Subject: New six-axis robot for press tending

Hello,

We build handling equipment for small press shops and sell it through dealers. Their customers still load presses and stack parts by hand. We need a floor-mounted six-axis robot arm to do that work, about 300 a year. It is a mid-priced machine: cost matters, but a dealer's call-out costs us more.

It must carry 6 kg, with the load's centre up to 100 mm ahead of the tool flange and 100 mm off its axis, and reach 1,489 mm from the vertical axis to the wrist centre. Table and press often stand on opposite sides, so it must swing at least 150° each way and make half a turn in 2 s. Repeatability of ±0.1 mm is enough. It works two shifts in oil mist and metal dust.

The floor plates have four M16 anchors on a 250 mm square. Grippers fit ISO 9409-1-40-4-M6, and need a 6 mm air line and 24 V, 1 A, with one input and one output, near the elbow. Our cabinet supplies six 200 V servo axes, 5.2 kW in all, through two size 10 B heavy-duty connectors.

The arm must not fall when power fails. If a drive runs away, the machine itself must stop each of the first three axes. Switching off overnight must not lose its position, and a dealer must be able to reset the zeros without measuring equipment. Installers use a small shop crane, so please stay under 200 kg.

We mill, turn, weld, work sheet metal, paint and assemble. Regular suppliers cover castings, forgings, extrusions, mouldings, rubber, gears, heat treatment and electronics.

Regards,
Product management

**Design reasoning**

**What the load asks of each axis**

I number the axes J1 (vertical) to J6 (tool). The worst steady case is the arm stretched out level. With estimated masses of 21 kg for the upper arm, 21 kg for the elbow, 9 kg for the forearm and 2 kg for the tilting wrist, J2 must hold 9.81 × (21 × 0.295 + 21 × 0.59 + 9 × 1.09 + 2 × 1.39 + 6 × 1.56) = about 400 Nm. J3 holds about 125 Nm. At the wrist the load's centre lies √(230² + 100²) = 251 mm from J5, which gives 15 Nm, or 16 Nm with the wrist's own weight. J6 sees 59 N × 0.1 m = 6 Nm.

**Sharing out the reach**

J2 stands 150 mm ahead of J1 and 455 mm up. The upper arm is 590 mm. The forearm axis lies 130 mm above J3, and the wrist centre is 738 mm ahead. The reach is 150 + 590 + √(738² + 130²) = 1,489 mm.

The J3 motor and reducer could sit at the shoulder and work through a linkage. That takes 12 kg off the elbow, or 12 × 9.81 × 0.59 = 69 Nm off J2. J2's drive is rated at 600 Nm and doesn't need the relief, while a linkage adds joints and limits folding. So J3 is driven at the elbow, and J2 needs no balancer.

A forked shoulder would need a second cheek and bearing. I hang the arm on one side instead, with the J2 motor opposite, and bring the forearm back over the robot's middle plane. The 38 kg beyond the upper arm then acts roughly 111 mm from the middle of J2's bearing: 38 × 9.81 × 0.111 = 41 Nm, and a little more because the J3 motor hangs out to the side.

**Six drives**

| Axis | Motor | Reduction | Rated / peak, Nm | Speed |
|---|---|---|---|---|
| J1 | 1.5 kW | 121 | 480 / 1,400 | 140°/s |
| J2 | 2 kW | 121 | 600 / 1,500 | 160°/s |
| J3 | 1 kW | 126 | 245 / 612 | 170°/s |
| J4 | 400 W | 51 × 32/22 | 39 / 98 | 450°/s |
| J5 | 200 W | 80 | 24 / 51 | 375°/s |
| J6 | 100 W | 50 | 10 / 23 | 550°/s |

J1 to J3 use sealed cycloidal reducers whose own bearings carry the links. J4 to J6 use strain-wave units, which are light and have little backlash. J4 turns its motor fastest: 450/6 × 74.18 = 5,560 rpm, against 6,000 allowed. Every motor has a brake and a multi-turn absolute encoder.

J1 sets the cycle. The stretched arm with its rotor is estimated at 65 kg·m², so 480 Nm gives 7.4 rad/s². Half a turn takes 180/140 + 2.44/7.4 = 1.6 s.

**Cables past a solid J1**

A hollow J1 reducer would let the cables rise on the axis, but it costs more and pushes the motor aside onto another gear stage. I put the motor on the axis and let 700 mm of loose, greased wires roll in an upright U round the reducer's column, on PET liners. The bend is 64 mm as laid, and about 50 mm at its inside, because the U also curves round the column. I estimate that the inside tightens to about 26 mm at one place in the travel, so the loop is a wear part. Its life must be proved on a rig before release; if it falls short, the drum must give the bend more room.

The trunk then crosses J2 in a free loop, runs up a duct in the back of the arm and loops over J3. J4's reducer is hollow. The forearm has its own plugged harness, which twists along the tube's axis.

**A slim wrist**

The J5 and J6 motors lie in the fork behind the wrist and drive by 5M belts on either side. J6's drive crosses on the J5 axis and turns the corner through mitre gears. A hollow wrist would carry the gripper's lines inside, but the brief wants them at the elbow, so a solid one does. The price is that tilting J5 also turns the J6 motor, which the controller must allow for.

In both the forearm's nose and the wrist, the support bearing's outer ring floats 0.5 mm off its shoulder, so that only the reducer's bearing locates the link endwise.

**Iron below, aluminium above**

Base and turret are ductile iron. They are stiff, and their mass lies near J1, where it adds little inertia. The upper arm, elbow, forearm tube and fork are A356 aluminium; iron would make them 7.1/2.68 = 2.6 times as heavy.

At 300 a year these links are sand castings, machined where they fit. Milling the upper arm from solid would start from at least 737 × 170 × 167 mm, or 56 kg, for a piece of about a fifth of that. Die-casting tools would not pay back. Sand casting asks for draft, 2.5 mm of stock on machined faces, and chills where thick hubs are fed through thinner walls. The four aluminium links are heat treated to T6 before machining.

Small round pieces are turned, brackets and plates laser-cut, and gaskets cut from sheet.

**Joints that hold by friction**

On J2, twelve M10 screws on a 112 mm circle hold 12 × 27 kN × 0.15 × 0.056 m = 2,720 Nm against the 1,500 Nm peak. Nine M8 on J3 hold 9 × 17 × 0.15 × 36 = 830 Nm against 612. On J1 to J3 the pilots centre, and each dowel lies in a radial slot and only sets the angle.

**Stopping a runaway**

J1's dog meets a 20 mm S355 pin at 155 mm radius. The peak drive force is 1,400/0.155 = 9 kN, about 29 mm above the pin's seat: 9,000 × 29/785 = 330 MPa, just below the 345 MPa at which 20 mm S355 yields. A full-speed overrun bends the pin, and the turret must come off to renew it. It may not stop the arm: ½ × 65 × 2.44² = 194 J comes in, and the yielded pin's 345 × 20³/6/29 = 15.9 kN, less the drive's 9, needs 194/6.9 = 28 mm to absorb it. The dog overlaps only the pin's top 9 mm and may ride over, so a stouter pin or a deeper dog has to be worked out.

J2 meets 32 × 40 mm polyurethane buffers, which take about 240 J each. I estimate the worst overrun at 255 J with the falling weight included, which puts about 143 MPa into the arm's dog. T6 yields at 165 MPa; as cast, at about 85, the dog would give way. J3's buffers take 105 J against an estimated 100 J. A runaway drive also keeps pushing while the buffer gives, which neither estimate counts: peak torque times squeeze over radius adds up to 1,500 × 22/114 = 290 J on J2 and 612 × 16.5/85 = 119 J on J3. Both axes need stronger buffers, whose size has to be worked out together with the dog and lugs that meet them; this may cost some swing. These energies are for the table's speeds; a runaway motor can reach 5,000 rpm, or 248°/s on J1 and J2 and 238°/s on J3, and all three stops must be sized for that. J4 to J6 have no end stops; the controller limits them.

**Keeping oil and dust out**

A V-ring and labyrinth close the gap between drum and turret. Lip seals and O-rings close the gear rooms, and 1 mm NBR gaskets lie under the cast covers and the connector plate. Outside the castings the loose wires run in a closed sleeve. The large motors stand in the open, where they cool and come off easily, and depend on their own seals.

**Assembly and service**

Stop pin, liners and harness go into the base first. The turret, with its reducer, is lowered on and bolted from below. The J1 motor, J2 drive, arm, elbow, forearm and wrist follow. The tube is pressed into its nose bearing on the bench, with the inner ring supported, so that no press force goes through the balls.

Each large motor comes off with four M8 screws; on J2 and J3 the arm must be propped first, because the brake comes off too. A forgotten prop would drop the arm on the fitter, so a yellow plate near each of these two motors tells him to prop or sling it at whatever angle it stands. One is glued to the turret's cheek below the J2 motor, the other to the elbow's side cover above the J3 motor, where screws would pierce a sealed room. Renewing the J1 loop is worse: the robot must be lifted off its anchors. Zeros are set with a 6 mm pin through two holes on J1 to J3, and with a 5 mm key in two notches on J4 to J6. Two lithium cells under a cover on the base keep the encoders' turn counts.

**Check against the brief**

- 6 kg with offset centre: met on steady torque; J5 is closest in the wrist, at 16 of 24 Nm. Acceleration with the full load is to be tested.
- Reach: met, 1,489 mm.
- Swing: met, ±170°.
- Half a turn in 2 s: met by calculation, 1.6 s at full stretch.
- Repeatability ±0.1 mm: to be tested.
- Two shifts: to be tested; the J1 cable loop is the weak spot.
- Oil mist and dust: to be tested.
- Anchors, tool flange, connectors, 200 V and 5.2 kW: met.
- Air, 24 V and signals at the elbow: met.
- Holding when power fails: to be tested on each robot. Every motor has a brake, but J4 to J6 hold through their belts. The motors' order must still name the brake torque: at least 400/121 = 3.3 Nm on J2 and 125/126 = 1 Nm on J3.
- Stopping the first three axes: not met on J2 and J3; J1 isn't shown, as its dog may ride over the bending pin, and needs a new pin afterwards. Even without the drive's push, J2's worst overrun is 6% above what its buffer takes, and J3 has little margin; with it, they face up to 545 J against 240 and 219 J against 105, and more at the motors' top speed.
- Position kept overnight: met by the battery-backed encoders; cell life to be tested.
- Zeros without measuring equipment: met.
- Under 200 kg: met, at about 160 kg estimated. Two M10 eyebolts, good for 230 kg each, lift it.
- Mid price: not costed. The reducers and the T6 treatment are the items to watch.

**Runaway arm: still open**

The model that follows still has the weak buffers on J2 and J3, and the doubtful pin on J1. They hold up its release.

design.py (build123d, millimetres) builds the pieces and their assembly, and ends with product, the parts list, where each made piece names the folder of its shop programs. Its other words: bodies: what moves as one, the first standing still; joins: how the copies of a body hold; joints: a tree, each at 0 in the pose drawn; stops: copies that meet at the end of a range; couples: gears, screws, belts and cables; order: each copy with the way it comes from, and how far; show: about six seconds of the product at work; stands: false if it is held, hung or bolted down; mounted: what a wall, door or bench holds; carries: the load of its use; yearly: how many are made in a year; spec: the ratings, loads, sizes and flows of such a product; drives: what moves each axis; tools: tool points with their payload; unit: two parts of one bought reducer or screw; harnesses: wires and cables with their ends, holds and runs, cut to length. Part 1 of 4:

FILE: design.py
"""Six-axis handling robot: 6 kg, 1489 mm to the wrist centre. The arm points toward -x."""

from collections import defaultdict
from functools import cache
from math import acos, asin, cos, degrees, hypot, pi, radians, sin, sqrt, tan
from typing import NamedTuple

from build123d import *


# ---------------------------------------------------------------- axes
SHOULDER_AHEAD = 150
SHOULDER_HIGH = 455
UPPER_ARM = 590
ELBOW_RISE = 130
FOREARM = 738
WRIST = 130

# ---------------------------------------------------------------- sizes that pieces share
DRAFT = 1
STOCK = 2.5
LEAD = 0.5  # lead-in of seats and spigots
PLAY = 0.03  # off the diameter of a spigot
GRIP = 0.006  # on the radius of a bearing's journal
FLOAT = 0.5  # between a support bearing's outer ring and its shoulder
GASKET, GASKET_SET = 1, 0.8  # as cut and as squeezed
PITCH = {3: 0.5, 4: 0.7, 5: 0.8, 6: 1, 8: 1.25, 10: 1.5, 12: 1, 14: 1, 32: 1.5}
CLEAR = {3: 3.4, 4: 4.5, 5: 5.5, 6: 6.6, 8: 9, 10: 11}
HEAD = {3: 5.5, 4: 7, 5: 8.5, 6: 10, 8: 13, 10: 16}
WASHER = {4: (4.3, 9, 0.8), 5: (5.3, 10, 1), 6: (6.4, 11, 1.6), 8: (8.4, 16, 1.6), 10: (10.5, 20, 2)}
HEX_KEY = {3: 2.5, 4: 3, 5: 4, 6: 5, 8: 6, 10: 8}


class Servo(NamedTuple):
    """A braked servo motor: its flange face is z = 0, its shaft points to +z and its sockets to +x."""
    frame: float
    pilot: float
    circle: float
    screw: int
    flange: float
    shaft: float
    reach: float
    body: float
    cap: float
    plug: str
    socket: float  # from the flange to the power socket
    aside: float = 0  # from the middle of its side


class Cycloid(NamedTuple):
    """An RV reducer on its motor's axis; z counts from the motor's flange, less the neck."""
    outside: float
    spigot: float
    circle: float
    screw: int
    output: float
    out_circle: float
    out_count: int
    out_screw: int
    end: float
    neck: float


class Buffer(NamedTuple):
    """A solid polyurethane buffer on a bonded steel foot with a stud."""
    d: float
    high: float
    screw: int
    stud: float


SERVO_1 = Servo(130, 110, 145, 8, 13, 22, 45, 135, 48, "M23 6", 46, -20)
SERVO_2 = SERVO_1._replace(body=185, cap=46, socket=163, aside=20)
SERVO_3 = SERVO_1._replace(body=174, cap=56, plug="M17 6", socket=152, aside=20)
SERVO_4 = Servo(60, 50, 70, 5, 7, 14, 25, 105, 20, "Mini-Fit 2x3", 93)
SERVO_5 = SERVO_4._replace(body=80, cap=17, socket=68)
SERVO_6 = Servo(40, 30, 46, 4, 5, 8, 25, 80, 17, "Mini-Fit 2x3", 68)
RV60 = Cycloid(183, 153, 168, 8, 140, 112, 12, 10, 96, 0)
RV25 = Cycloid(133, 113, 123, 5, 94, 72, 9, 8, 88, 60)
# The reducers are ordered sealed, with a closed output flange that is drilled to these patterns
RV_FLOOR, RV_SEAT, RV_FLANGE, RV_PILOT = 24, 42, 20, 4
HUB_WALL, SPOT_FACE = 24, 2
DOWEL_SLOT = (8, 6.05, 9)  # long, wide, deep; it points at the axis, so that the pilot centres and the dowel only clocks
CARRIER_AT, CARRIER_WIDE = 6, 11
GEAR_HUB, GEAR_END = 35, 64
OUTPUT_RING, RING_GROOVE = 28, (2.7, 1.5)  # a 2 mm cord, squeezed by a quarter
INPUT_SEAL = (GEAR_HUB, 50, 8)
WRIST_CORD, WRIST_GROOVE = 1.5, (1.95, 1.15)

# End stops, one degree past the ranges. Squeezed to 45% of its height, a buffer of J2 takes about 240 J at 26 kN, one of J3 105 J at 16 kN.
BUFFER_2, BUFFER_3 = Buffer(32, 40, 8, 15), Buffer(25, 30, 6, 12)
OVERRUN = 1
# Zero of each axis: a pin goes through two reamed holes (J1 to J3), or a key lies in two notches (J4 to J6).
ZERO_PIN, ZERO_KEY = 6, 5

# HTD 5M belts, 9 wide
BELT_PITCH, BELT_WIDE, BELT_BACK = 5, 9, 1.7
SMALL_TEETH, LARGE_TEETH = 22, 32
PULLEY_AT, PULLEY_NOSE, PULLEY_LONG, PULLEY_CAP = 11, 2, 14, 1.5
CENTRES_4, CENTRES_5, CENTRES_6 = 97.2, 132.5, 225
MOTOR_PLATE = 5

# ---------------------------------------------------------------- features
UP, DOWN, REAR, FRONT, FAR, NEAR = (0, 0, 1), (0, 0, -1), (1, 0, 0), (-1, 0, 0), (0, 1, 0), (0, -1, 0)
ON_FLOOR = (Align.CENTER, Align.CENTER, Align.MIN)


class Holes(NamedTuple):
    """Holes into a face whose normal points out of the metal. kind: drill, tap or ream; head: a counterbore's diameter, sunk by sink."""
    face: Plane
    points: list
    d: float
    depth: float
    kind: str = "drill"
    through: bool = False
    head: float = 0
    sink: float = 0


class Pocket(NamedTuple):
    """A rounded rectangle cleared from its floor up by rise. void: the width that is open before; island: a round boss that stays;
    flanks: a slot whose width fits."""
    face: Plane
    long: float
    wide: float
    corner: float
    rise: float
    void: float = 0
    island: float = 0
    fit: bool = False
    flanks: bool = False


class Facing(NamedTuple):
    """A face that is cut right across."""
    face: Plane
    long: float
    wide: float
    rise: float = STOCK + 2


def face_at(origin, normal, x=None):
    return Plane(origin, x_dir=x or (FAR if normal[0] else REAR), z_dir=normal)


def level(z, normal=UP):
    return face_at((0, 0, z), normal)


def seat(face, d, rise, **more):
    return Pocket(face, d, d, d / 2, rise, **more)


def ring_groove(face, bore, section=WRIST_GROOVE):
    wide, deep = section
    return seat(face.offset(-deep), bore + 2 * wide, deep, island=bore)


def zero_notch(face, out, deep, long=14):
    """A notch for the zero key, from the face's origin toward out."""
    return Pocket(Plane(face.offset(-deep).origin + Vector(out) * long / 2, x_dir=out, z_dir=face.z_dir), long, ZERO_KEY, ZERO_KEY / 2, deep)


def stop_face(axis, r, angle, side, gap):
    """The face that stops a dog at radius r. At the end of its range the dog stands at angle, from the top toward the rear."""
    up, back = polar(1, angle + side * OVERRUN)
    out, onward = Vector(back, 0, up), Vector(up, 0, -back) * side
    return Plane(Vector(axis) + out * r + onward * gap, x_dir=out, z_dir=-onward)


def lug(face, y, corners):
    """The outline at y of the lug behind a stop face; corners are (outward, behind)."""
    return outline(Plane.XZ.offset(-y), [(*tuple(face.from_local_coords((out, 0, LEAD - behind)))[::2], *r) for out, behind, *r in corners])


def polar(r, angle):
    return r * cos(radians(angle)), r * sin(radians(angle))


def circle_of(d, count, first=0):
    return [polar(d / 2, first + 360 * k / count) for k in range(count)]


def corners_of(long, wide, at=(0, 0)):
    return [(at[0] + i * long / 2, at[1] + j * wide / 2) for i, j in ((1, 1), (-1, 1), (-1, -1), (1, -1))]


def oblong(face, long, wide, corner=0, at=(0, 0)):
    """A rectangle with round corners; at the limit a slot or a circle."""
    with BuildSketch(face) as sketch, Locations(at):
        if long == wide == 2 * corner:
            Circle(corner)
        elif wide == 2 * corner:
            SlotOverall(long, wide)
        elif corner:
            RectangleRounded(long, wide, corner)
        else:
            Rectangle(long, wide)
    return sketch.sketch


def disc(face, d, at=(0, 0)):
    return oblong(face, d, d, d / 2, at)


def outline(face, points):
    """A polygon; a third number rounds that corner."""
    turning = sum(a[0] * b[1] - a[1] * b[0] for a, b in zip(points, [*points[1:], points[0]]))
    with BuildSketch(face) as sketch:
        Polygon(*[p[:2] for p in (points if turning > 0 else points[::-1])], align=None)
        for u, v, radius in (p for p in points if len(p) == 3):
            fillet(sketch.vertices().sort_by_distance((u, v, 0))[0], radius)
    return sketch.sketch


def chamfered(profile):
    """The corners (r, z) of a turned profile; a third number chamfers that corner."""
    points = []
    for k, (r, z, *size) in enumerate(profile):
        for other in (profile[k - 1], profile[(k + 1) % len(profile)]) if size else ():
            step = size[0] / hypot(other[0] - r, other[1] - z)
            points.append((r + (other[0] - r) * step, z + (other[1] - z) * step))
        if not size:
            points.append((r, z))
    return points


def revolved(profile, face=Plane.XY, mode=Mode.ADD):
    """Revolves an outline (r, z) about the normal of the face."""
    half = Plane(face.origin, x_dir=face.x_dir, z_dir=-face.y_dir)
    revolve(outline(half, profile), Axis(face.origin, face.z_dir), mode=mode)


def tube(bore, d, start, end, face=Plane.XY, mode=Mode.ADD):
    revolved([(bore / 2, start), (d / 2, start), (d / 2, end), (bore / 2, end)], face, mode)


def drafted(sketch, *amounts, mode=Mode.ADD):
    """Extrudes from the parting, to one side or both, with the foundry's draft."""
    with BuildPart(mode=Mode.PRIVATE) as halves:
        for amount in amounts:
            extrude(sketch, amount, taper=DRAFT)
    add(halves.part, mode=mode)


def machine(*features):
    """Cuts faces, pockets and holes into the piece in hand."""
    for f in features:
        if isinstance(f, Facing):
            extrude(oblong(f.face, f.long, f.wide), f.rise, mode=Mode.SUBTRACT)
        elif isinstance(f, Pocket) and f.island:
            tube(f.island, f.wide, 0, f.rise, f.face, Mode.SUBTRACT)
        elif isinstance(f, Pocket) and f.fit:
            r = f.wide / 2
            revolved([(0, 0), (r, 0), (r, f.rise - LEAD), (r + LEAD, f.rise), (0, f.rise)], f.face, Mode.SUBTRACT)
        elif isinstance(f, Pocket):
            extrude(oblong(f.face, f.long, f.wide, f.corner), f.rise, mode=Mode.SUBTRACT)
        else:
            with Locations(f.face), Locations(*f.points):
                Cylinder(f.d / 2, f.depth, align=(Align.CENTER, Align.CENTER, Align.MAX), mode=Mode.SUBTRACT)
                if f.head:
                    Cylinder(f.head / 2, f.sink, align=(Align.CENTER, Align.CENTER, Align.MAX), mode=Mode.SUBTRACT)


def turned(profile, *features):
    with BuildPart() as piece:
        revolved(chamfered(profile))
        machine(*features)
    return piece.part


def flat(sketch, thick, *features):
    with BuildPart() as piece:
        extrude(sketch, thick)
        machine(*features)
    return piece.part


def backward(face):
    return Plane(face.origin, x_dir=face.x_dir, z_dir=-face.z_dir)


def motor_holes(flange, servo, depth, through=False):
    return Holes(backward(flange), circle_of(servo.circle, 4, 45), servo.screw, depth, "tap", through)


def case_points(rv):
    return circle_of(rv.circle, 16, 11.25)


def output_points(rv):
    return circle_of(rv.out_circle, rv.out_count)


def dowel_point(rv):
    return (-(rv.out_circle / 2 - 13), 0)


def reducer_seat(flange, rv):
    """One bore for the motor's pilot and the seal carrier, then the spigot and screws of the reducer's case."""
    return [seat(flange.offset(RV_FLOOR + rv.neck), rv.spigot, RV_SEAT - RV_FLOOR, void=SERVO_1.pilot - 2 * STOCK, fit=True),
            seat(flange.offset(-STOCK - 1), SERVO_1.pilot, RV_FLOOR + rv.neck + STOCK + 1, void=SERVO_1.pilot - 2 * STOCK, fit=True),
            Holes(flange.offset(RV_SEAT + rv.neck), case_points(rv), rv.screw, 2 * rv.screw + 2, "tap")]


def output_seat(flange, rv, spot):
    """Pilot, O-ring groove and dowel slot for the reducer's output; from behind, its screws and the grease outlet."""
    floor = backward(flange.offset(rv.end + rv.neck))
    behind = flange.offset(rv.end + rv.neck + HUB_WALL + SPOT_FACE)
    long, wide, deep = DOWEL_SLOT
    slot = floor.shift_origin(floor.from_local_coords(dowel_point(rv))).offset(-deep)
    return dict(pilot=seat(floor, rv.output, RV_PILOT, fit=True),
                groove=ring_groove(floor, OUTPUT_RING, RING_GROOVE),
                dowel=Pocket(slot, long, wide, wide / 2, deep, flanks=True),
                screws=Holes(behind, output_points(rv), CLEAR[rv.out_screw], HUB_WALL + SPOT_FACE, through=True, head=spot + 2, sink=SPOT_FACE),
                grease=Holes(behind, [(0, 0)], 8, HUB_WALL + SPOT_FACE, "tap", True))


# ---------------------------------------------------------------- base
FOOT, FOOT_THICK, ANCHORS = 292, 16, 250
DRUM_R, DRUM_HIGH, CHAMBER_R, BASE_FLOOR = 144, 164, 132, 12
RIM_SEAL = (275, 288, 8)  # V-ring VL-275 between drum and turret, stretched from its free bore of 247
RIM_TOP = DRUM_HIGH + RIM_SEAL[2] - 1
COLUMN_R = 79  # carries the J1 reducer
BOX_END, BOX_WIDE, BOX_TOP = 231, 176, 139
BOX_MID = (FOOT_THICK + BOX_TOP) / 2
J1_FLANGE = level(195, DOWN)
DECK = J1_FLANGE.origin.Z - RV60.end
# J1 is stopped by a mild steel pin that stands free in a well. It bears the drive's peak (9 kN) elastically; an overrun at full speed
# bends it, after which it must be renewed
STOP_1_R, PIN_D, PIN_FOOT, PIN_SEAT, PIN_LONG, PIN_GROOVE = 155, 20, 99, 32, 66, 8
PIN_BOSS, J1_SWING = (42, 60), 170
ZERO_1 = polar(152, 17)
BOX_FACE = face_at((BOX_END, 0, BOX_MID), REAR)
BOX_MOUTH = (154, 105, 18)
BATTERY_SEAT = face_at((199, 0, BOX_TOP), UP)
BATTERY_BOX = (60, 126, 41)
BOARD, BOARD_AT, BOARD_LIFT = (42, 88, 1.6), -4, 6
BOARD_POINTS = corners_of(26, 80)
CELL_AT = (9.3, 19.5)  # the plus pin of a holder, either side of the middle
J1_OUTPUT = output_seat(J1_FLANGE, RV60, HEAD[RV60.out_screw])
BOX_HOLES = Holes(BOX_FACE, corners_of(158, 109), 5, 11, "tap")
BATTERY_HOLES = Holes(BATTERY_SEAT, corners_of(50, 116), 4, 8, "tap", True)
BOARD_HOLES = Holes(BATTERY_SEAT, [(x, y + BOARD_AT) for x, y in BOARD_POINTS], 3, 8, "tap", True)
BATTERY_LEAD = (0, 49)
LOOP_R, CLIP_ARM, FLOOR_CLIP_ANGLE = 114, 17, 50
FLOOR_HOLES = Holes(level(BASE_FLOOR), [polar(LOOP_R - CLIP_ARM, FLOOR_CLIP_ANGLE), polar(104, -32), polar(96, -14)], 5, BASE_FLOOR, "tap",
                    True)  # cable clip, earth and screens
ANCHOR_HOLES = Holes(level(FOOT_THICK), corners_of(ANCHORS, ANCHORS), 18, FOOT_THICK, through=True)  # for M16 anchors
DECK_HOLES = [J1_OUTPUT["screws"]]
# J1's old grease leaves by a hose from under the deck to the far side of the box
DRAIN_FACE = face_at((190, BOX_WIDE / 2 - 0.2, 40), FAR)
DRAIN_HOLES = [Holes(face_at((COLUMN_R, 0, 36), REAR), [(0, 0)], 12, 10, through=True), Holes(DRAIN_FACE, [(0, 0)], 14, 16, "tap", True)]
PIN_WELL = Pocket(face_at((STOP_1_R, 0, PIN_FOOT + PIN_SEAT), UP, FAR), 44, 24, 12, BOX_TOP - PIN_FOOT - PIN_SEAT)
PIN_SCREW = Holes(face_at((STOP_1_R + PIN_BOSS[0] / 2, 0, PIN_FOOT + PIN_GROOVE), REAR), [(0, 0)], 6, 12, "tap", True)
ZERO_1_HOLE = Holes(level(BOX_TOP + 13), [ZERO_1], ZERO_PIN, 10, "ream")
BASE_CUTS = [
    Facing(level(0, DOWN), FOOT + 4, FOOT + 4),
    seat(level(RIM_TOP), 2 * DRUM_R + 4, STOCK, void=2 * CHAMBER_R - 8),
    seat(level(DRUM_HIGH), RIM_SEAL[0] + 42, RIM_TOP - DRUM_HIGH, island=RIM_SEAL[0]),
    seat(level(DECK + RV_PILOT), 2 * COLUMN_R + 4, STOCK),
    *[Pocket(face_at((BOX_END + 11, 0, BOX_MID), way, FAR).offset(-1), BOX_WIDE + 26, 22, 11, 66) for way in (UP, DOWN)],
    Pocket(BATTERY_SEAT.shift_origin((209, 0, BOX_TOP)), 86, 150, 10, STOCK),
    J1_OUTPUT["pilot"], J1_OUTPUT["groove"], J1_OUTPUT["dowel"], J1_OUTPUT["grease"], ZERO_1_HOLE,
    PIN_WELL, Holes(PIN_WELL.face, [(0, 0)], PIN_D, PIN_SEAT, "ream", True),
    Holes(level(0, DOWN), [(-95, ANCHORS / 2), (95, -ANCHORS / 2)], 10, 10, "ream"),  # for the floor plate's dowels
    Holes(level(0, DOWN), [(x, -y) for x, y in FLOOR_HOLES.points], 5, BASE_FLOOR, "tap", True),
    BATTERY_HOLES, BOARD_HOLES,
    Holes(BATTERY_SEAT, [BATTERY_LEAD], 16, 9, through=True)]


@cache
def base_skin():
    lean = DRUM_HIGH * tan(radians(DRAFT))
    with BuildPart() as skin:
        revolved([(0, FOOT_THICK), (DRUM_R + 1, FOOT_THICK), (DRUM_R, FOOT_THICK + 4), (DRUM_R - lean, RIM_TOP + STOCK), (0, RIM_TOP + STOCK)])
        drafted(oblong(level(FOOT_THICK), FOOT, FOOT, 16), -FOOT_THICK - STOCK)
        drafted(oblong(level(FOOT_THICK), 160, BOX_WIDE, 2, (BOX_END + STOCK + 2 - 80, 0)), BOX_TOP - FOOT_THICK)
        fillet([e for e in skin.edges() if e.length > 100 and abs(e.center().Z - BOX_MID) < 9 and 100 < e.center().X < 130], 10)
        drafted(oblong(BATTERY_SEAT, BATTERY_BOX[0] + 2, BATTERY_BOX[1] + 2, 4), STOCK)
        drafted(oblong(level(BOX_TOP), 26, 20, 8, (ZERO_1[0] - 4, ZERO_1[1])), ZERO_1_HOLE.face.origin.Z - BOX_TOP)  # for the zero pin
    return skin.part


@cache
def base_rooms():
    """The cable chamber with the connector box, and the hollow of the column."""
    ceiling = DECK - HUB_WALL - SPOT_FACE
    with BuildPart() as chamber:
        extrude(oblong(BOX_FACE.offset(STOCK + 3), *BOX_MOUTH, (0, 1)), -140)
        extrude(oblong(level(PIN_FOOT), *PIN_BOSS, 10, (STOP_1_R, 0)), BOX_TOP - PIN_FOOT, mode=Mode.SUBTRACT)
        revolved([(0, DECK + RV_PILOT + STOCK), (COLUMN_R, DECK + RV_PILOT + STOCK), (COLUMN_R, BASE_FLOOR, 5), (CHAMBER_R, BASE_FLOOR, 5),
                  (CHAMBER_R, RIM_TOP + STOCK), (0, RIM_TOP + STOCK)])
    with BuildPart() as column:
        revolved([(0, -STOCK), (COLUMN_R - 9, -STOCK), (COLUMN_R - 10, ceiling, 3), (0, ceiling)])
    return chamber.part, column.part


def casting(skin, rooms, cuts):
    with BuildPart() as piece:
        add(skin)
        add(rooms, mode=Mode.SUBTRACT)
        machine(*cuts)
    return piece.part


def make_base():
    return casting(base_skin(), base_rooms(), [*BASE_CUTS, *DECK_HOLES, *DRAIN_HOLES, PIN_SCREW, ANCHOR_HOLES, BOX_HOLES])


PIN_PROFILE = [(0, 0), ((PIN_D - PLAY) / 2, 0, 1), ((PIN_D - PLAY) / 2, PIN_LONG, 1), (0, PIN_LONG)]
PIN_NECK = seat(level(PIN_GROOVE - 3.25), PIN_D + 1, 6.5, island=PIN_D - 2)  # takes the set screw
LINER, LINER_GAP, LINER_FOOT, LINER_HIGH = 1, 38, BASE_FLOOR + 6, 148  # the gap is half the angle left open toward the box


def make_stop_pin():
    return turned(PIN_PROFILE, PIN_NECK)


def liner(inner, outer, high, start):
    """Part of a ring of slippery sheet, on which the J1 loop rolls."""
    with BuildPart() as piece:
        section = oblong(Plane.XZ.rotated((0, 0, start)), outer - inner, high, 0, ((inner + outer) / 2, high / 2))
        revolve(section, Axis.Z, 360 - LINER_GAP - start)
    return piece.part


def make_wall_liner():
    return liner(CHAMBER_R - LINER, CHAMBER_R, LINER_HIGH, LINER_GAP)


def make_floor_liner():
    return liner(COLUMN_R + 6, CHAMBER_R - 6, LINER, FLOOR_CLIP_ANGLE + 7)


# ---------------------------------------------------------------- turret
TURRET_R, TURRET_UNDER, TURRET_FLOOR, TURRET_RIM = 165, DRUM_HIGH + 3, 186, 202
CHEEK, CHEEK_TOP, BOWL_R = 148, 344, 124
CHEEK_CEILING, VAULT_TOP, VAULT_ROUND = CHEEK_TOP - 20, 384, 8
VAULT = {CHEEK_CEILING: [(-94, -36), (-94, -98), (-26, -110), (-26, -36)],
         VAULT_TOP: [(-75, -40), (-75, -61), (-50, -66), (-50, -40)]}  # keeps the wall even where the neck flares into the near cheek
BARREL_R, RECESS_R = 97, 87
J2_FLANGE = face_at((-SHOULDER_AHEAD, 55, SHOULDER_HIGH), FAR, DOWN)
NECK_FAR = J2_FLANGE.origin.Y + RV_SEAT
DOG_R, DOG_WIDE, DOG_Y, DOG_END = 114, 40, 117, 101
J2_BACK, J2_FORWARD = 85, 155
STOPS_2 = [stop_face((-SHOULDER_AHEAD, DOG_Y, SHOULDER_HIGH), DOG_R, angle, side, DOG_WIDE / 2 + BUFFER_2.high)
           for angle, side in ((J2_BACK, 1), (-J2_FORWARD, -1))]
GLAND_1, GLAND_SEAT = (15, 114), 200  # the harness comes up here
GLAND_WAY = Pocket(face_at((GLAND_1[0] - 11, GLAND_1[1], TURRET_FLOOR), DOWN), 56, 34, 17, TURRET_FLOOR - TURRET_UNDER)
HANGER_ANGLE = 112
HANGER_HOLE = Holes(face_at((*polar(LOOP_R, HANGER_ANGLE), TURRET_UNDER + 1.7), DOWN, (*polar(1, HANGER_ANGLE), 0)), [(0, 0)], 6, 12, "tap")
WINDOW_HIGH, NECK_TOP, CROWN = 282, 532, SHOULDER_HIGH + BARREL_R + 5
GREASE_R = 71
ACCESS_HOLES = Holes(face_at((0, -CHEEK, WINDOW_HIGH), NEAR), corners_of(100, 52), 5, 10, "tap")
LOOP_HOLES = Holes(face_at((-62, CHEEK, 272), FAR, (-sin(radians(30)), 0, cos(radians(30)))), [(-10, 0), (10, 0)], 5, 11, "tap")
RECESS_CLIP = Holes(face_at((-134, J2_FLANGE.origin.Y - STOCK, 300), NEAR), [(0, 0)], 5, 11, "tap")
DRIVER_HOLES = Holes(level(NECK_TOP), circle_of(SERVO_1.circle, 4, 45)[1:3], 14, 124, through=True)  # over the J1 motor's front screws
# Two M10 eyebolts (DIN 580, 230 kg each) lift the robot: its centre of mass lies under the line between them
CROWN_EYE_Y, EYE_PAD = 44, 32
EYE_HOLES = [Holes(level(NECK_TOP), [(-72, -6)], 10, 19, "tap"),
             Holes(level(CROWN), [(-SHOULDER_AHEAD, CROWN_EYE_Y)], 10, CROWN - SHOULDER_HIGH - RECESS_R + 1, "tap", True)]
TURRET_MOTOR_SEATS = [seat(backward(flange), 168, STOCK + 1) for flange in (J1_FLANGE, J2_FLANGE)]
TURRET_MOTOR_HOLES = [motor_holes(flange, SERVO_1, 14) for flange in (J1_FLANGE, J2_FLANGE)]
J1_INLET = face_at((GREASE_R, 0, J1_FLANGE.origin.Z), UP)
J2_INLET = face_at((1.2 - SHOULDER_AHEAD - BARREL_R, J2_FLANGE.origin.Y + 20, SHOULDER_HIGH), FRONT)
TURRET_GREASE = [Holes(J1_INLET, [(0, 0)], 8, RV_FLOOR, "tap", True),
                 Holes(J2_INLET, [(0, 0)], 5, BARREL_R - SERVO_2.pilot / 2, through=True), Holes(J2_INLET, [(0, 0)], 8, 9, "tap")]
TURRET_TOOLING = Holes(face_at((-SHOULDER_AHEAD, NECK_FAR, 0), FAR), [(-44, -346), (-35, -324), (-26, -302), (-13, -268), (-15, -318), (3, -283)],
                       CLEAR[5], 46, through=True)  # hold it on the mill
TURRET_JIG = [DRIVER_HOLES, *TURRET_MOTOR_HOLES, *TURRET_GREASE, *EYE_HOLES, ACCESS_HOLES, LOOP_HOLES, RECESS_CLIP,
              *[Holes(face, [(0, 0)], BUFFER_2.screw, BUFFER_2.stud + 3, "tap") for face in STOPS_2]]
TURRET_CUTS = [
    seat(J1_FLANGE.offset(RV_SEAT), 196, STOCK + 2, void=100),
    seat(level(RIM_TOP + 1, DOWN), RIM_SEAL[1] + 4, RIM_TOP + 1 - TURRET_UNDER, island=2 * CHAMBER_R - 6),
    *reducer_seat(J1_FLANGE, RV60), HANGER_HOLE, GLAND_WAY,
    Holes(face_at((*GLAND_1, TURRET_FLOOR), DOWN), [(0, 0)], 32, GLAND_SEAT - TURRET_FLOOR, "tap", True),
    Holes(face_at((*ZERO_1, TURRET_UNDER), DOWN), [(0, 0)], ZERO_PIN, 20, "ream", True),
    Holes(level(TURRET_UNDER, DOWN), [polar(152, -26)], 5, 20, through=True),  # drains the bowl outside the V-ring
    seat(J2_FLANGE.offset(RV_SEAT), 2 * BARREL_R + 2, STOCK + 1, void=100),
    *reducer_seat(J2_FLANGE, RV60), Holes(J2_FLANGE.offset(RV_SEAT), [(-DOG_R, 0)], ZERO_PIN, 17, "ream", True)]


@cache
def turret_skin():
    axis = (-SHOULDER_AHEAD, SHOULDER_HIGH)
    mouth = Plane((-SHOULDER_AHEAD, -60, 0), x_dir=(0.27, 1, 0), z_dir=(1, -0.27, 0))  # slopes back and up
    with BuildPart() as neck:
        drafted(outline(Plane.XZ, [(-243, 428), (-196, 300, 200), (-160, 190), (12, 190), (12, CHEEK_TOP - 2), (-46, CHEEK_TOP + 4, 50),
                                   (-46, 456, 4), (-38, 459, 4), (-38, NECK_TOP, 5), (-150, NECK_TOP)]), CHEEK - 2, -NECK_FAR)
        drafted(disc(Plane.XZ, 2 * BARREL_R, axis), CHEEK - 2, -NECK_FAR - STOCK)
        extrude(outline(mouth, [(18, 565), (-17, CHEEK_TOP + 6, 36), (-150, CHEEK_TOP - 26), (-150, 565)]), 250, both=True,
                mode=Mode.SUBTRACT)  # flares into the near cheek
        extrude(outline(mouth.offset(50), [(18, 565), (-44.5, 181), (-150, 181), (-150, 565)]), -250, mode=Mode.SUBTRACT)
        extrude(oblong(level(180), 300, 100, 0, (0, -150)), 112, mode=Mode.SUBTRACT)
        revolved([(TURRET_R - 8, 185), (218, 263), (300, 263), (300, 185)], mode=Mode.SUBTRACT)  # runs out into the drum
    with BuildPart() as skin:
        drafted(outline(Plane.XZ, [(-180, TURRET_UNDER), (180, TURRET_UNDER), (180, TURRET_RIM), (138, TURRET_RIM, 4), (138, 259, 4),
                                   (70, CHEEK_TOP, 8), (-112, CHEEK_TOP, 3), (-126, 290), (-150, TURRET_RIM), (-180, TURRET_RIM)]), TURRET_R + 1,
                -TURRET_R - 1)
        extrude(disc(level(140), 2 * TURRET_R), 240, mode=Mode.INTERSECT)
        drafted(outline(Plane.XZ, [(-78, TURRET_RIM + 2), (0, TURRET_RIM + 2), (0, CHEEK_TOP), (-112, CHEEK_TOP, 3), (-126, 290)]), CHEEK, -CHEEK)
        for side in (1, -1):
            extrude(outline(Plane.YZ, [(side * CHEEK, 360), (side * CHEEK, TURRET_RIM + 3, 3), (side * 180, TURRET_RIM), (side * 180, 360)]), 140,
                    both=True, mode=Mode.SUBTRACT)
        add(neck.part)
        drafted(oblong(Plane.XZ, 80, 13, 3, (-175, 192)), 58, -58)  # front shelf
        drafted(outline(Plane.XZ.offset(-130), [(18, 318), (62, 318), (62, CHEEK_TOP - 8, 3), (48, CHEEK_TOP - 3, 3), (18, CHEEK_TOP - 3, 3)]),
                -68)  # horn
        for face, corners in zip(STOPS_2, ([(-26, 0), (17, 0, 3), (17, 12, 5), (-10, 64), (-54, 64), (-54, 23)],
                                           [(-20, 0, 3), (17, 0, 3), (17, 16, 5), (-4, 36), (-20, 36)])):
            drafted(lug(face, 76, corners), 76 - DOG_Y - BUFFER_2.d / 2 - 1)  # carry the J2 buffers
        drafted(oblong(Plane.XZ, 17, 16, 2, (-STOP_1_R - 0.5, TURRET_UNDER - 3)), 14, -14)  # J1 stop dog
        drafted(oblong(Plane.XZ.offset(-NECK_FAR), EYE_PAD, 12, 2, (-SHOULDER_AHEAD, CROWN - 6)),
                NECK_FAR - CROWN_EYE_Y + EYE_PAD / 2)  # eyebolt's pad
        drafted(oblong(Plane.XZ.offset(-NECK_FAR), 34, 34, 3, (-SHOULDER_AHEAD, SHOULDER_HIGH + DOG_R - 9)), 17)  # for the zero pin
        with BuildPart(mode=Mode.PRIVATE) as boss:
            drafted(oblong(Plane.XZ, 200, 30, 0, (0, J1_FLANGE.origin.Z - RV_SEAT - STOCK - 1.5 + 15)), 100, -100)
            extrude(disc(level(140), 186 + 2 * STOCK), 40, mode=Mode.INTERSECT)
        add(boss.part)
    return skin.part


@cache
def turret_rooms():
    """The bowl round the J1 motor with its windows, and the recess for the J2 motor."""
    cored = SERVO_1.pilot - 2 * STOCK
    with BuildPart() as bowl:
        side = [(-87, 48, 60), (25, BOWL_R, 60), (88, BOWL_R, 70), (131, 88), (200, 88)]
        extrude(outline(level(TURRET_FLOOR), [*side, *[(x, -y, *r) for x, y, *r in side[::-1]]]), 260)
        revolved([(TURRET_R - 8, TURRET_FLOOR), (230, TURRET_FLOOR), (230, TURRET_RIM + 1), (TURRET_R - 8, TURRET_RIM + 1)], mode=Mode.SUBTRACT)
        fillet(bowl.edges().group_by(Axis.Z)[0], 3)
        extrude(disc(level(TURRET_FLOOR), 166), J1_FLANGE.origin.Z + STOCK - TURRET_FLOOR, mode=Mode.SUBTRACT)
        extrude(outline(Plane.XZ, [(-30, 170), (-30, 194), (-90, 194), (-90, 367), (-27, 450), (-120, 450), (-120, 170)]), 200, both=True,
                mode=Mode.SUBTRACT)  # arches under the J2 motor
        extrude(outline(level(194), [(-100, -130, 40), (50, -BOWL_R + 1), (50, BOWL_R - 1), (-100, 130, 40)]) - disc(level(194), 166),
                CHEEK_CEILING - 194)  # hollows the cheeks
        loft([outline(level(z), [(*corner, VAULT_ROUND) for corner in corners]) for z, corners in VAULT.items()])
        extrude(disc(J1_FLANGE.offset(-10), cored), RV_SEAT + 16)
        extrude(oblong(ACCESS_HOLES.face, 76, 46, 12), -40)
        extrude(oblong(face_at((-2, CHEEK, 256), FAR), 64, 60, 20), -40)  # harness window
        extrude(oblong(GLAND_WAY.face, GLAND_WAY.long + 16, GLAND_WAY.wide + 16, 20), TURRET_FLOOR - GLAND_SEAT, mode=Mode.SUBTRACT)
        extrude(disc(level(GLAND_SEAT), 48, GLAND_1), 54)
    with BuildPart() as recess:
        floor = Plane.XZ.offset(STOCK - J2_FLANGE.origin.Y)
        extrude(disc(floor, 2 * RECESS_R, (-SHOULDER_AHEAD, SHOULDER_HIGH)), 205)
        extrude(outline(floor, [(-231, 426), (-184, 300, 200), (-165, 240, 9), (-122, 296, 20), (-108, 345, 60), (-79, 420)]), 205)
        extrude(disc(J2_FLANGE.offset(-10), cored), RV_SEAT + 10 + STOCK)
        extrude(outline(floor, [(-70, 200), (-144, 200, 12), (-162, 262), (-150, 353), (-70, 353)]), 100)  # cable way from the bowl
    return bowl.part, recess.part


def make_turret():
    return casting(turret_skin(), turret_rooms(), [*TURRET_CUTS, *TURRET_MOTOR_SEATS, TURRET_TOOLING, *TURRET_JIG])


# ---------------------------------------------------------------- upper arm, about the J2 axis
ARM_INNER, ARM_OUTER, ARM_WEB, DUCT_FLOOR = 174, 268, 222, 230
ARM_HALF, HUB_2_R, HUB_3_R = 55, 85, 62
ARM_MID, RIB = 270, 9
RIB_ENDS = [(-120, -143), (-61, -82), (0, 0), (58, 76), (118, 143)]  # from the middle: at the spine, at the edge
J3_MOTOR_Y = 3
ARM_J2 = face_at((0, J2_FLANGE.origin.Y, 0), FAR, DOWN)
ARM_J3 = face_at((0, J3_MOTOR_Y, UPPER_ARM), FAR, FRONT)
J2_OUTPUT, J3_OUTPUT = (output_seat(axis, rv, WASHER[rv.out_screw][1]) for axis, rv in ((ARM_J2, RV60), (ARM_J3, RV25)))
HUB_2_Y, HUB_3_Y = (out["pilot"].face.origin.Y - RV_PILOT for out in (J2_OUTPUT, J3_OUTPUT))
STOP_3_R, STOP_3_Y, POST_WIDE, POST_END = 85, 131, 32, 145
J3_UP, J3_DOWN = 90, 80
STOPS_3 = [stop_face((0, STOP_3_Y, UPPER_ARM), STOP_3_R, angle - 90, side, POST_WIDE / 2 + BUFFER_3.high) for angle, side in ((J3_UP, 1), (-J3_DOWN, -1))]
DUCT_WIDE = 76
DUCT_HOLES = Holes(face_at((0, ARM_OUTER, 240), FAR), [(x, z) for x in (-45, 45) for z in (-95, 0, 95)], 4, 9, "tap")
ARM_EARTH = (ARM_MID, 23)
DUCT_CLIPS = Holes(face_at((0, DUCT_FLOOR, 0), FAR, UP), [*[(z, -CLIP_ARM) for z in (165, ARM_MID, 375)], ARM_EARTH], 5, 11, "tap")
ARM_TOOLING = Holes(face_at((0, ARM_WEB, 0), NEAR), [(30, 176), (-17, 184), (30, 388), (-17, 356)], CLEAR[5], DUCT_FLOOR - ARM_WEB,
                    through=True)  # hold it on the router
ARM_ZEROS = [Holes(face_at((0, DOG_END, DOG_R), NEAR), [(0, 0)], ZERO_PIN, 10, "ream"),
             Holes(face_at((-STOP_3_R, POST_END + 5, UPPER_ARM), NEAR), [(0, 0)], ZERO_PIN, 28, "ream", True)]
EAR_HOLE = Holes(face_at((104, ARM_INNER - 7, 50), UP), [(0, 0)], 8, 16, "tap")
ARM_CUTS = [
    seat(face_at((0, HUB_2_Y, 0), NEAR), 2 * HUB_2_R + 26, STOCK + 1),
    seat(face_at((0, HUB_3_Y, UPPER_ARM), NEAR), 2 * HUB_3_R + 18, STOCK + 1),
    *[Pocket(face_at((side * (DOG_WIDE / 2 + 11), DOG_END + 36, DOG_R), NEAR, UP), 56, 22, 11, 36) for side in (1, -1)],
    *J2_OUTPUT.values(), *J3_OUTPUT.values(), *ARM_ZEROS, DUCT_HOLES, DUCT_CLIPS]


@cache
def arm_skin():
    parting = Plane.XZ.offset(-ARM_INNER)
    edge = [(HUB_2_R - 3, 20), (ARM_HALF + 3, 92, 110), (ARM_HALF, ARM_MID, 2000), (ARM_HALF + 2, 420, 600), (HUB_3_R + 1, 480, 300),
            (HUB_3_R - 1, UPPER_ARM)]
    with BuildPart() as skin:
        for sketch in (outline(parting, [*edge, *[(-x, *rest) for x, *rest in edge[::-1]]]), disc(parting, 2 * HUB_2_R),
                       disc(parting, 2 * HUB_3_R, (0, UPPER_ARM))):
            drafted(sketch, 50, -95)
        side_view = [(HUB_2_Y - STOCK, -100), (HUB_2_Y - STOCK, 70), (ARM_INNER, 112, 40), (ARM_INNER, 405, 150), (HUB_3_Y + 1, 530),
                     (HUB_3_Y + 1, 700),
                     (190, 700), (190, 520, 90), (ARM_OUTER, 376, 110), (ARM_OUTER, 105, 80), (ARM_WEB, 40, 60), (ARM_WEB, -100)]
        extrude(outline(Plane.YZ, side_view), 100, both=True, mode=Mode.INTERSECT)
        drafted(disc(Plane.XZ.offset(-HUB_3_Y - 4), 2 * HUB_3_R - 5, (0, UPPER_ARM)), 4 + STOCK)
        drafted(oblong(parting, DOG_WIDE + 6, 31, 3, (0, DOG_R)), ARM_INNER - DOG_END)  # J2 stop dog
        loft([oblong(parting, DOG_WIDE + 28, 42, 10, (0, DOG_R)), oblong(parting.offset(34), DOG_WIDE + 3, 28, 3, (0, DOG_R))])  # its flared root
        drafted(outline(parting, [(55, 50), (122, 50, 4), (122, 30, 4), (84, -12), (55, -12)]), 22, -8)  # ear, by which the arm alone is hoisted
        for face, corners in zip(STOPS_3, ([(-24, 0, 3), (10, 0, 2), (-11, 28, 5), (-46, 28, 3)],
                                           [(-22, 0, 3), (16, 0, 3), (16, 30, 5), (-28, 25, 3)])):  # J3 stop lugs
            drafted(lug(face, ARM_INNER, corners), ARM_INNER - STOP_3_Y + BUFFER_3.d / 2)
        drafted(lug(STOPS_3[0], ARM_INNER, [(-38, -36), (12, -3, 3), (-11, 30, 20), (-48, 30, 20), (-82, 10)]), 24,
                -12)  # carries the upper lug, over which the elbow's cable bracket passes
        drafted(oblong(parting, 44, 24, 9, (10 - STOP_3_R, UPPER_ARM)), ARM_INNER - POST_END - 5, -4)  # for the zero pin
    return skin.part


@cache
def arm_rooms():
    """The pockets between the herringbone ribs, then the cable duct and the hubs' recesses in the back."""
    spine, edge = RIB / 2, ARM_HALF - 7
    ribs = [(ARM_MID + a, ARM_MID + b) for a, b in RIB_ENDS]
    with BuildPart() as pockets:
        for side in (1, -1):
            for (low, low_edge), (high, high_edge) in zip(ribs, [*ribs[1:], (478, 484)]):
                floor = ARM_WEB if high < 450 else 198
                points = [(side * spine, low + RIB * 0.7), (side * edge, low_edge + RIB * 0.5), (side * edge, high_edge - RIB * 0.7),
                          (side * spine, high - RIB * 0.5)]
                extrude(outline(Plane.XZ.offset(-floor), [(*p, 7) for p in points]), floor - (ARM_INNER - 2 if high < 450 else 150))
        fillet([e for f in pockets.faces().filter_by(Plane.XZ) if f.center().Y > 190 for e in f.edges()], 4)
    with BuildPart() as back:
        extrude(oblong(face_at((0, DUCT_FLOOR, 250), FAR), DUCT_WIDE, 420, 10), 40, taper=-2)
        fillet(back.edges().group_by(Axis.Y)[0], 4)
        for out, r in ((J2_OUTPUT, 71), (J3_OUTPUT, 49)):
            revolved([(0, 0), (r, 0, 4), (r + 3, 86), (0, 86)], out["screws"].face)
    return pockets.part, back.part


def make_upper_arm():
    return casting(arm_skin(), arm_rooms(), [*ARM_CUTS, ARM_TOOLING, EAR_HOLE])


# ---------------------------------------------------------------- elbow housing, about the J3 axis
ELBOW_R, ELBOW_BORE, ELBOW_FRONT, ELBOW_REAR = 74, 120, -112, 92
J3_FLANGE = face_at((0, J3_MOTOR_Y, 0), FAR, FRONT)
ELBOW_FAR, BOSS_3_R, BOSS_3_END = 85, 70, J3_MOTOR_Y + RV_SEAT + RV25.neck
J4_FACE = face_at((ELBOW_FRONT, 0, ELBOW_RISE), FRONT)
CAP_FACE = face_at((ELBOW_REAR, 0, ELBOW_RISE), REAR)
SIDE_FACE = face_at(((ELBOW_FRONT + ELBOW_REAR) / 2, -ELBOW_R, ELBOW_RISE), NEAR)
SIDE_LONG, SIDE_HIGH, SIDE_DEEP = ELBOW_REAR - ELBOW_FRONT, 94, 64
SIDE_WINDOW = (174, 72, 8, (-9, 0))
PORT_FACE = face_at((0, ELBOW_FAR, ELBOW_RISE), FAR)
VALVE_PADS, PAD_TOP = (-63, 76), ELBOW_RISE + ELBOW_R + 3
MOUNT_HOLES = Holes(J4_FACE, [polar(66, a) for a in (0, 50, 90, 130, 230, 270, 310)], 5, 12, "tap")
CAP_HOLES = Holes(CAP_FACE, circle_of(134, 6), 4, 10, "tap")
SIDE_HOLES = Holes(SIDE_FACE, [(x, z) for x in (-84, 0, 84) for z in (-41, 41)], 4, 10, "tap")
BRACKET_HOLES = Holes(PORT_FACE, [(-10, 34), (10, 34)], 5, 11, "tap")
AIR_PORT, TOOL_PORT = (-48, 8), (46, 8)
ELBOW_GREASE = Holes(face_at((0, J3_MOTOR_Y + RV25.neck + 21, -70), DOWN), [(0, 0)], 8, 16, "tap", True)
ELBOW_CLIP = Holes(face_at((0.7 - BOSS_3_R, 40, 56), FRONT), [(0, 0)], 5, 9, "tap")
ELBOW_MOTOR_HOLES = motor_holes(J3_FLANGE, SERVO_3, 18)
POST_FACE = face_at((-STOP_3_R, POST_END, 0), FAR)
POST_FLANKS = [face_at((-STOP_3_R, STOP_3_Y, way[2] * POST_WIDE / 2), way) for way in (UP, DOWN)]
POST_HOLE = Holes(POST_FLANKS[1], [(0, 0)], BUFFER_3.screw, POST_WIDE, "tap", True)
ELBOW_CUTS = [
    Facing(J4_FACE, 176, 2 * ELBOW_R + 10), Facing(CAP_FACE, 176, 2 * ELBOW_R + 10), Facing(SIDE_FACE, SIDE_LONG + 12, SIDE_HIGH + 8),
    *[Pocket(backward(J3_FLANGE).shift_origin((0, J3_MOTOR_Y, z)), long, wide, 10, J3_MOTOR_Y) for z, long, wide in ((-18, 230, 136), (45, 136, 45))],
    Pocket(PORT_FACE.shift_origin((0, ELBOW_FAR, 120)), 160, 90, 10, STOCK + 1),
    seat(J3_FLANGE.offset(RV_SEAT + RV25.neck), 2 * BOSS_3_R, STOCK + 1, void=100),
    seat(POST_FACE, 50, STOCK + 1), Holes(POST_FACE, [(0, 0)], ZERO_PIN, 6, "ream"),
    *[Pocket(face_at((-STOP_3_R, POST_END - 29, side * (POST_WIDE / 2 + 11)), FAR), 52, 22, 11, 29 + STOCK) for side in (1, -1)],
    *reducer_seat(J3_FLANGE, RV25), ELBOW_MOTOR_HOLES,
    seat(J4_FACE.offset(-6), ELBOW_BORE, 6, void=ELBOW_BORE - 2 * STOCK, fit=True),
    MOUNT_HOLES, CAP_HOLES, SIDE_HOLES, BRACKET_HOLES,
    *[Holes(PORT_FACE, [at], d, 24, "tap", True) for at, d in (((0, 0), 32), (AIR_PORT, 14), (TOOL_PORT, 12))]]


@cache
def elbow_skin():
    middle = (SIDE_FACE.origin.X, ELBOW_RISE)
    with BuildPart() as skin:
        extrude(disc(face_at((ELBOW_REAR + 10, 0, ELBOW_RISE), FRONT, UP), 2 * ELBOW_R), SIDE_LONG + 20)
        drafted(oblong(Plane.XZ, SIDE_LONG + 20, SIDE_HIGH + 3, 0, middle), ELBOW_R + STOCK)
        drafted(oblong(Plane.XZ, SIDE_LONG + 2 * STOCK + 3, 200, 0, middle), 90, -90, mode=Mode.INTERSECT)
        extrude(oblong(Plane.XZ, 136, 135, 3), 60, taper=-DRAFT, mode=Mode.SUBTRACT)  # room for the J3 motor
        for x in VALVE_PADS:  # pads for the user's valves
            drafted(oblong(Plane.XZ, 22, 16, 3, (x, PAD_TOP - 8)), 24, -24)
        drafted(outline(Plane.XZ, [(-67, -67, 14), (67, -67, 14), (67, 90), (-67, 90)]), -42)
        drafted(disc(Plane.XZ, 2 * BOSS_3_R + 2), -BOSS_3_END - STOCK)
        drafted(outline(Plane.XZ, [(-BOSS_3_R, 0), (BOSS_3_R, 0), (BOSS_3_R, ELBOW_RISE + 24, 10), (-BOSS_3_R, ELBOW_RISE + 24, 10)]),
                -ELBOW_FAR - STOCK)
        drafted(oblong(Plane.XZ, 40, POST_WIDE + 20, 8, (-78, 0)), 2 - BOSS_3_END)  # web of the post
        drafted(oblong(Plane.XZ, 30, POST_WIDE + 10, 5, (-STOP_3_R, 0)), -POST_END - STOCK)  # post for the J3 buffers
    return skin.part


@cache
def elbow_rooms():
    """The barrel with its side window, and the bore of J3."""
    neck, wide = ELBOW_BORE / 2 - STOCK, ELBOW_R - 7
    with BuildPart() as barrel:
        revolved([(0, -6), (neck, -6), (neck, 16), (wide, 22, 5), (wide, SIDE_LONG - 20, 5), (neck + 3, SIDE_LONG - 14), (neck + 3, SIDE_LONG + 6),
                  (0, SIDE_LONG + 6)],
                 face_at(J4_FACE.origin, REAR, UP))
        extrude(oblong(level(ELBOW_RISE - 57), 156, 140), -20, mode=Mode.SUBTRACT)
        extrude(oblong(SIDE_FACE.offset(STOCK), *SIDE_WINDOW), -45)
    with BuildPart() as bore:
        extrude(disc(J3_FLANGE.offset(-J3_MOTOR_Y), SERVO_3.pilot - 2 * STOCK), BOSS_3_END + STOCK)
    return barrel.part, bore.part

def make_elbow_housing():
    return casting(elbow_skin(), elbow_rooms(), [*ELBOW_CUTS, ELBOW_GREASE, ELBOW_CLIP, POST_HOLE])


# ---------------------------------------------------------------- J4 and the forearm tube; z runs forward from the elbow's front face
MOUNT_THICK, UNIT_4_AT, UNIT_4_CASE, UNIT_4_END = 10, 8, 30, 42
UNIT_4_D, UNIT_4_OUT = 110, 70
UNIT_4_POINTS, OUT_4_POINTS = circle_of(102, 12, 15), circle_of(48, 8, 22.5)
NOSE_LONG, NOSE_BEARING, NOSE_SEAL = 73, 48, 61
NOSE_SHOULDER = NOSE_BEARING - FLOAT  # the outer ring floats, as the reducer's bearing locates the tube
FORK_LONG = 292
TUBE_END = FOREARM + ELBOW_FRONT - FORK_LONG
TUBE_ROOT_R, TUBE_TIP_R, TUBE_WALL, TUBE_MOUTH, SLEEVE_D = 61, 44, 6, 60, 26
TUBE_POINTS = [polar(36, a) for a in (62.5, 117.5, 242.5, 297.5)]
TUBE_DOWEL, OUT_4_DOWEL = (0, 37), (24, 0)
DOWEL_PRESS = 0.02  # 6 P7: the root's dowel is pressed into the tube and is a push fit in the reducer
TUBE_FLOOR = seat(level(UNIT_4_END + 10), 61, STOCK + 1)  # faced for the screws
TUBE_SCREWS = Holes(level(UNIT_4_END, DOWN), OUT_4_POINTS, CLEAR[6], 10, through=True)
TUBE_CUTS = [TUBE_SCREWS, Holes(level(TUBE_END), TUBE_POINTS, 6, 17, "tap"), Holes(level(TUBE_END), [TUBE_DOWEL], 6, 9, "ream"),
             Holes(TUBE_SCREWS.face, [OUT_4_DOWEL], 6 - DOWEL_PRESS, 10, "ream", True),
             zero_notch(face_at((TUBE_ROOT_R - 4, 0, NOSE_LONG + 1), DOWN), REAR, 5)]
TUBE_JOURNAL = [(40 + GRIP, UNIT_4_END - 3, 1), (40 + GRIP, NOSE_BEARING + 10), (42.5, NOSE_BEARING + 10, 1), (42.5, NOSE_LONG + 1),
                (TUBE_ROOT_R + 2, NOSE_LONG + 1)]
TUBE_ROOT_BORE = [(UNIT_4_OUT / 2, UNIT_4_END - 3, LEAD), (UNIT_4_OUT / 2, UNIT_4_END), (17.2, UNIT_4_END), (17.2, UNIT_4_END + 2),
                  (SLEEVE_D / 2, UNIT_4_END + 2, LEAD), (SLEEVE_D / 2, UNIT_4_END + 14)]
TUBE_TIP_BORE = [(TUBE_MOUTH / 2, TUBE_END, LEAD), (TUBE_MOUTH / 2, TUBE_END - 30)]


@cache
def tube_skin():
    with BuildPart() as skin:
        revolved([(0, 30), (42.5 + STOCK, 30), (42.5 + STOCK, NOSE_LONG - STOCK, 3), (TUBE_ROOT_R, NOSE_LONG - STOCK + 1),
                  (TUBE_ROOT_R, NOSE_LONG + 1),
                  (TUBE_TIP_R, TUBE_END), (TUBE_TIP_R, TUBE_END + 10), (0, TUBE_END + 10)])
        start, end = UNIT_4_END - 3 - STOCK - 1, TUBE_END + STOCK + 1
        drafted(oblong(Plane.XZ, 140, end - start, 0, (0, (start + end) / 2)), 70, -70, mode=Mode.INTERSECT)
    return skin.part


@cache
def tube_room():
    mouth, hole = TUBE_MOUTH / 2 - STOCK, SLEEVE_D / 2 - 2
    with BuildPart() as room:
        revolved([(0, 30), (hole, 30), (hole, UNIT_4_END + 10 + STOCK), (33, UNIT_4_END + 10 + STOCK, 3), (33, NOSE_LONG + 9, 4),
                  (TUBE_ROOT_R - TUBE_WALL - 1, NOSE_LONG + 11, 5),
                  (TUBE_TIP_R - TUBE_WALL + 1, TUBE_END - 36, 8), (mouth, TUBE_END - 22), (mouth, TUBE_END + 10), (0, TUBE_END + 10)])
    return room.part


def make_forearm_tube():
    with BuildPart() as piece:
        add(tube_skin())
        add(tube_room(), mode=Mode.SUBTRACT)
        revolved(chamfered([*TUBE_ROOT_BORE[::-1], *TUBE_JOURNAL, (TUBE_ROOT_R + 2, TUBE_END), *TUBE_TIP_BORE]), mode=Mode.INTERSECT)
        machine(TUBE_FLOOR, *TUBE_CUTS)
    return piece.part


PILLAR_POINTS, PILLAR_LONG, PILLAR_STUD, PILLAR_SEAT = [(-40, 0), (30, 26), (30, -26)], 30, 9, -2
MOUNT_PROFILE = [(30, -4, LEAD), (ELBOW_BORE / 2 - 0.06, -4, LEAD), (ELBOW_BORE / 2 - 0.06, 0), (71, 0), (71, MOUNT_THICK, LEAD),
                 (UNIT_4_D / 2, MOUNT_THICK, LEAD), (UNIT_4_D / 2, UNIT_4_AT), (30, UNIT_4_AT)]
MOUNT_CUTS = [Holes(level(MOUNT_THICK), MOUNT_HOLES.points, CLEAR[5], MOUNT_THICK, through=True),
              Holes(level(UNIT_4_AT), UNIT_4_POINTS, CLEAR[4], 12, through=True),
              Holes(level(-4, DOWN), PILLAR_POINTS, 5, 12, "tap", True, head=12, sink=4 + PILLAR_SEAT)]
NOSE_PROFILE = [(71.5, 0.5), (ELBOW_R, 0.5, LEAD), (ELBOW_R, 36), (ELBOW_R - 2, 50), (64, NOSE_LONG, 1), (52.5, NOSE_LONG, 1), (52.5, NOSE_SEAL),
                (50, NOSE_SEAL, LEAD),
                (50, NOSE_SHOULDER), (47, NOSE_SHOULDER), (47, UNIT_4_CASE), (UNIT_4_D / 2, UNIT_4_CASE), (UNIT_4_D / 2, 17, LEAD), (71.5, 17)]
NOSE_CUTS = [Holes(level(UNIT_4_CASE, DOWN), UNIT_4_POINTS, 4, 13, "tap")]
NOSE_ZERO = zero_notch(face_at((TUBE_ROOT_R - 4, 0, NOSE_LONG), UP), REAR, 5)
SLEEVE_PROFILE = [(10.5, 0, 1), (SLEEVE_D / 2 - 0.2, 0, LEAD), (SLEEVE_D / 2 - 0.2, 70.2), (17, 70.2), (17, 72), (SLEEVE_D / 2 + 0.04, 72),
                  (SLEEVE_D / 2 + 0.04, 80, LEAD), (10.5, 80, 1.5)]  # its collar is shut in between tube and reducer
CARRIER_R, CARRIER_LIP = SERVO_1.pilot / 2 + 0.045, RV_FLOOR - CARRIER_AT
CARRIER_PROFILE = [(25, 0, 1), (CARRIER_R, 0, 1), (CARRIER_R, CARRIER_LIP), (56.3, CARRIER_LIP), (56.3, CARRIER_LIP + 1.8),
                   (51, CARRIER_LIP + 1.8, LEAD),
                   (51, CARRIER_WIDE), (20, CARRIER_WIDE), (20, INPUT_SEAL[2]), (25, INPUT_SEAL[2])]
CARRIER_CHANNEL = seat(level(CARRIER_WIDE), SERVO_1.pilot + 2, 6, island=SERVO_1.pilot - 4)
CARRIER_HOLES = [Holes(Plane((x, y, CARRIER_WIDE + 3), z_dir=(x, y, 0)), [(0, 0)], 4, 2.5, through=True)
                 for x, y in circle_of(CARRIER_CHANNEL.island, 4)]


def make_j4_mount():
    return turned(MOUNT_PROFILE, *MOUNT_CUTS)


def make_elbow_nose():
    return turned(NOSE_PROFILE, *NOSE_CUTS, NOSE_ZERO)


def make_cable_sleeve():
    return turned(SLEEVE_PROFILE)


def make_seal_carrier():
    return turned(CARRIER_PROFILE, CARRIER_CHANNEL, *CARRIER_HOLES)


# ---------------------------------------------------------------- wrist fork, about the wrist centre
FORK_R, FORK_HALF, TINE_INNER, SLOT_END = 44, 52, 24, 90
BELT_FLOOR, BELT_ROOM_R, COVER_CENTRES = 42, 36, 240
UNIT_5_D, UNIT_5_SEAT, UNIT_CASE, UNIT_LONG = 70, 31, 16, 27
UNIT_5_POINTS = circle_of(64, 12, 15)
SUPPORT_AT = 27
SUPPORT_SHOULDER = SUPPORT_AT - FLOAT  # the outer ring floats, as the reducer's bearing locates the tilt body
COVER_POINTS = [(-40, 0), (COVER_CENTRES + 40, 0), *corners_of(104, 80, (COVER_CENTRES / 2 - 12, 0))]
FORK_END = face_at((FORK_LONG, 0, 0), REAR)
FORK_WALL, FORK_BORE = 18, 42
TIE_POINTS = [(-5, -24), (5, -24)]
PLATE_5_POINTS, PLATE_6_POINTS = corners_of(88, 56), corners_of(26, 56)
SIDES = {-1: NEAR, 1: FAR}
COVER_HOLES = {s: Holes(face_at((0, s * FORK_HALF, 0), way), COVER_POINTS, 3, 10, "tap") for s, way in SIDES.items()}
J5_FLANGE, J6_FLANGE = face_at((CENTRES_5, -BELT_FLOOR, 0), NEAR), face_at((CENTRES_6, BELT_FLOOR, 0), FAR)
FORK_PORTS = Holes(face_at((SLOT_END - 8, 0, 0), FRONT), TUBE_POINTS, 12, 18, through=True, head=14, sink=8)  # for the driver
# The four screws' washers bear on two crossed flats, which are cut from the tube's end through two narrow slots
FORK_SPOTS = [Pocket(face_at((FORK_LONG - FORK_WALL, 0, 0), FRONT, (0, *polar(1, a))), 85, 40, 20, SPOT_FACE) for a in (52.5, 127.5)]
FORK_SLOTS = [Pocket(backward(spot.face.offset(SPOT_FACE + 1)), 54, 9, 4.5, FORK_WALL + SPOT_FACE + 6) for spot in FORK_SPOTS]
SUPPORT_SEAT = seat(face_at((0, SUPPORT_SHOULDER, 0), FAR), 65, BELT_FLOOR - SUPPORT_SHOULDER, void=52, fit=True)  # for a 6810
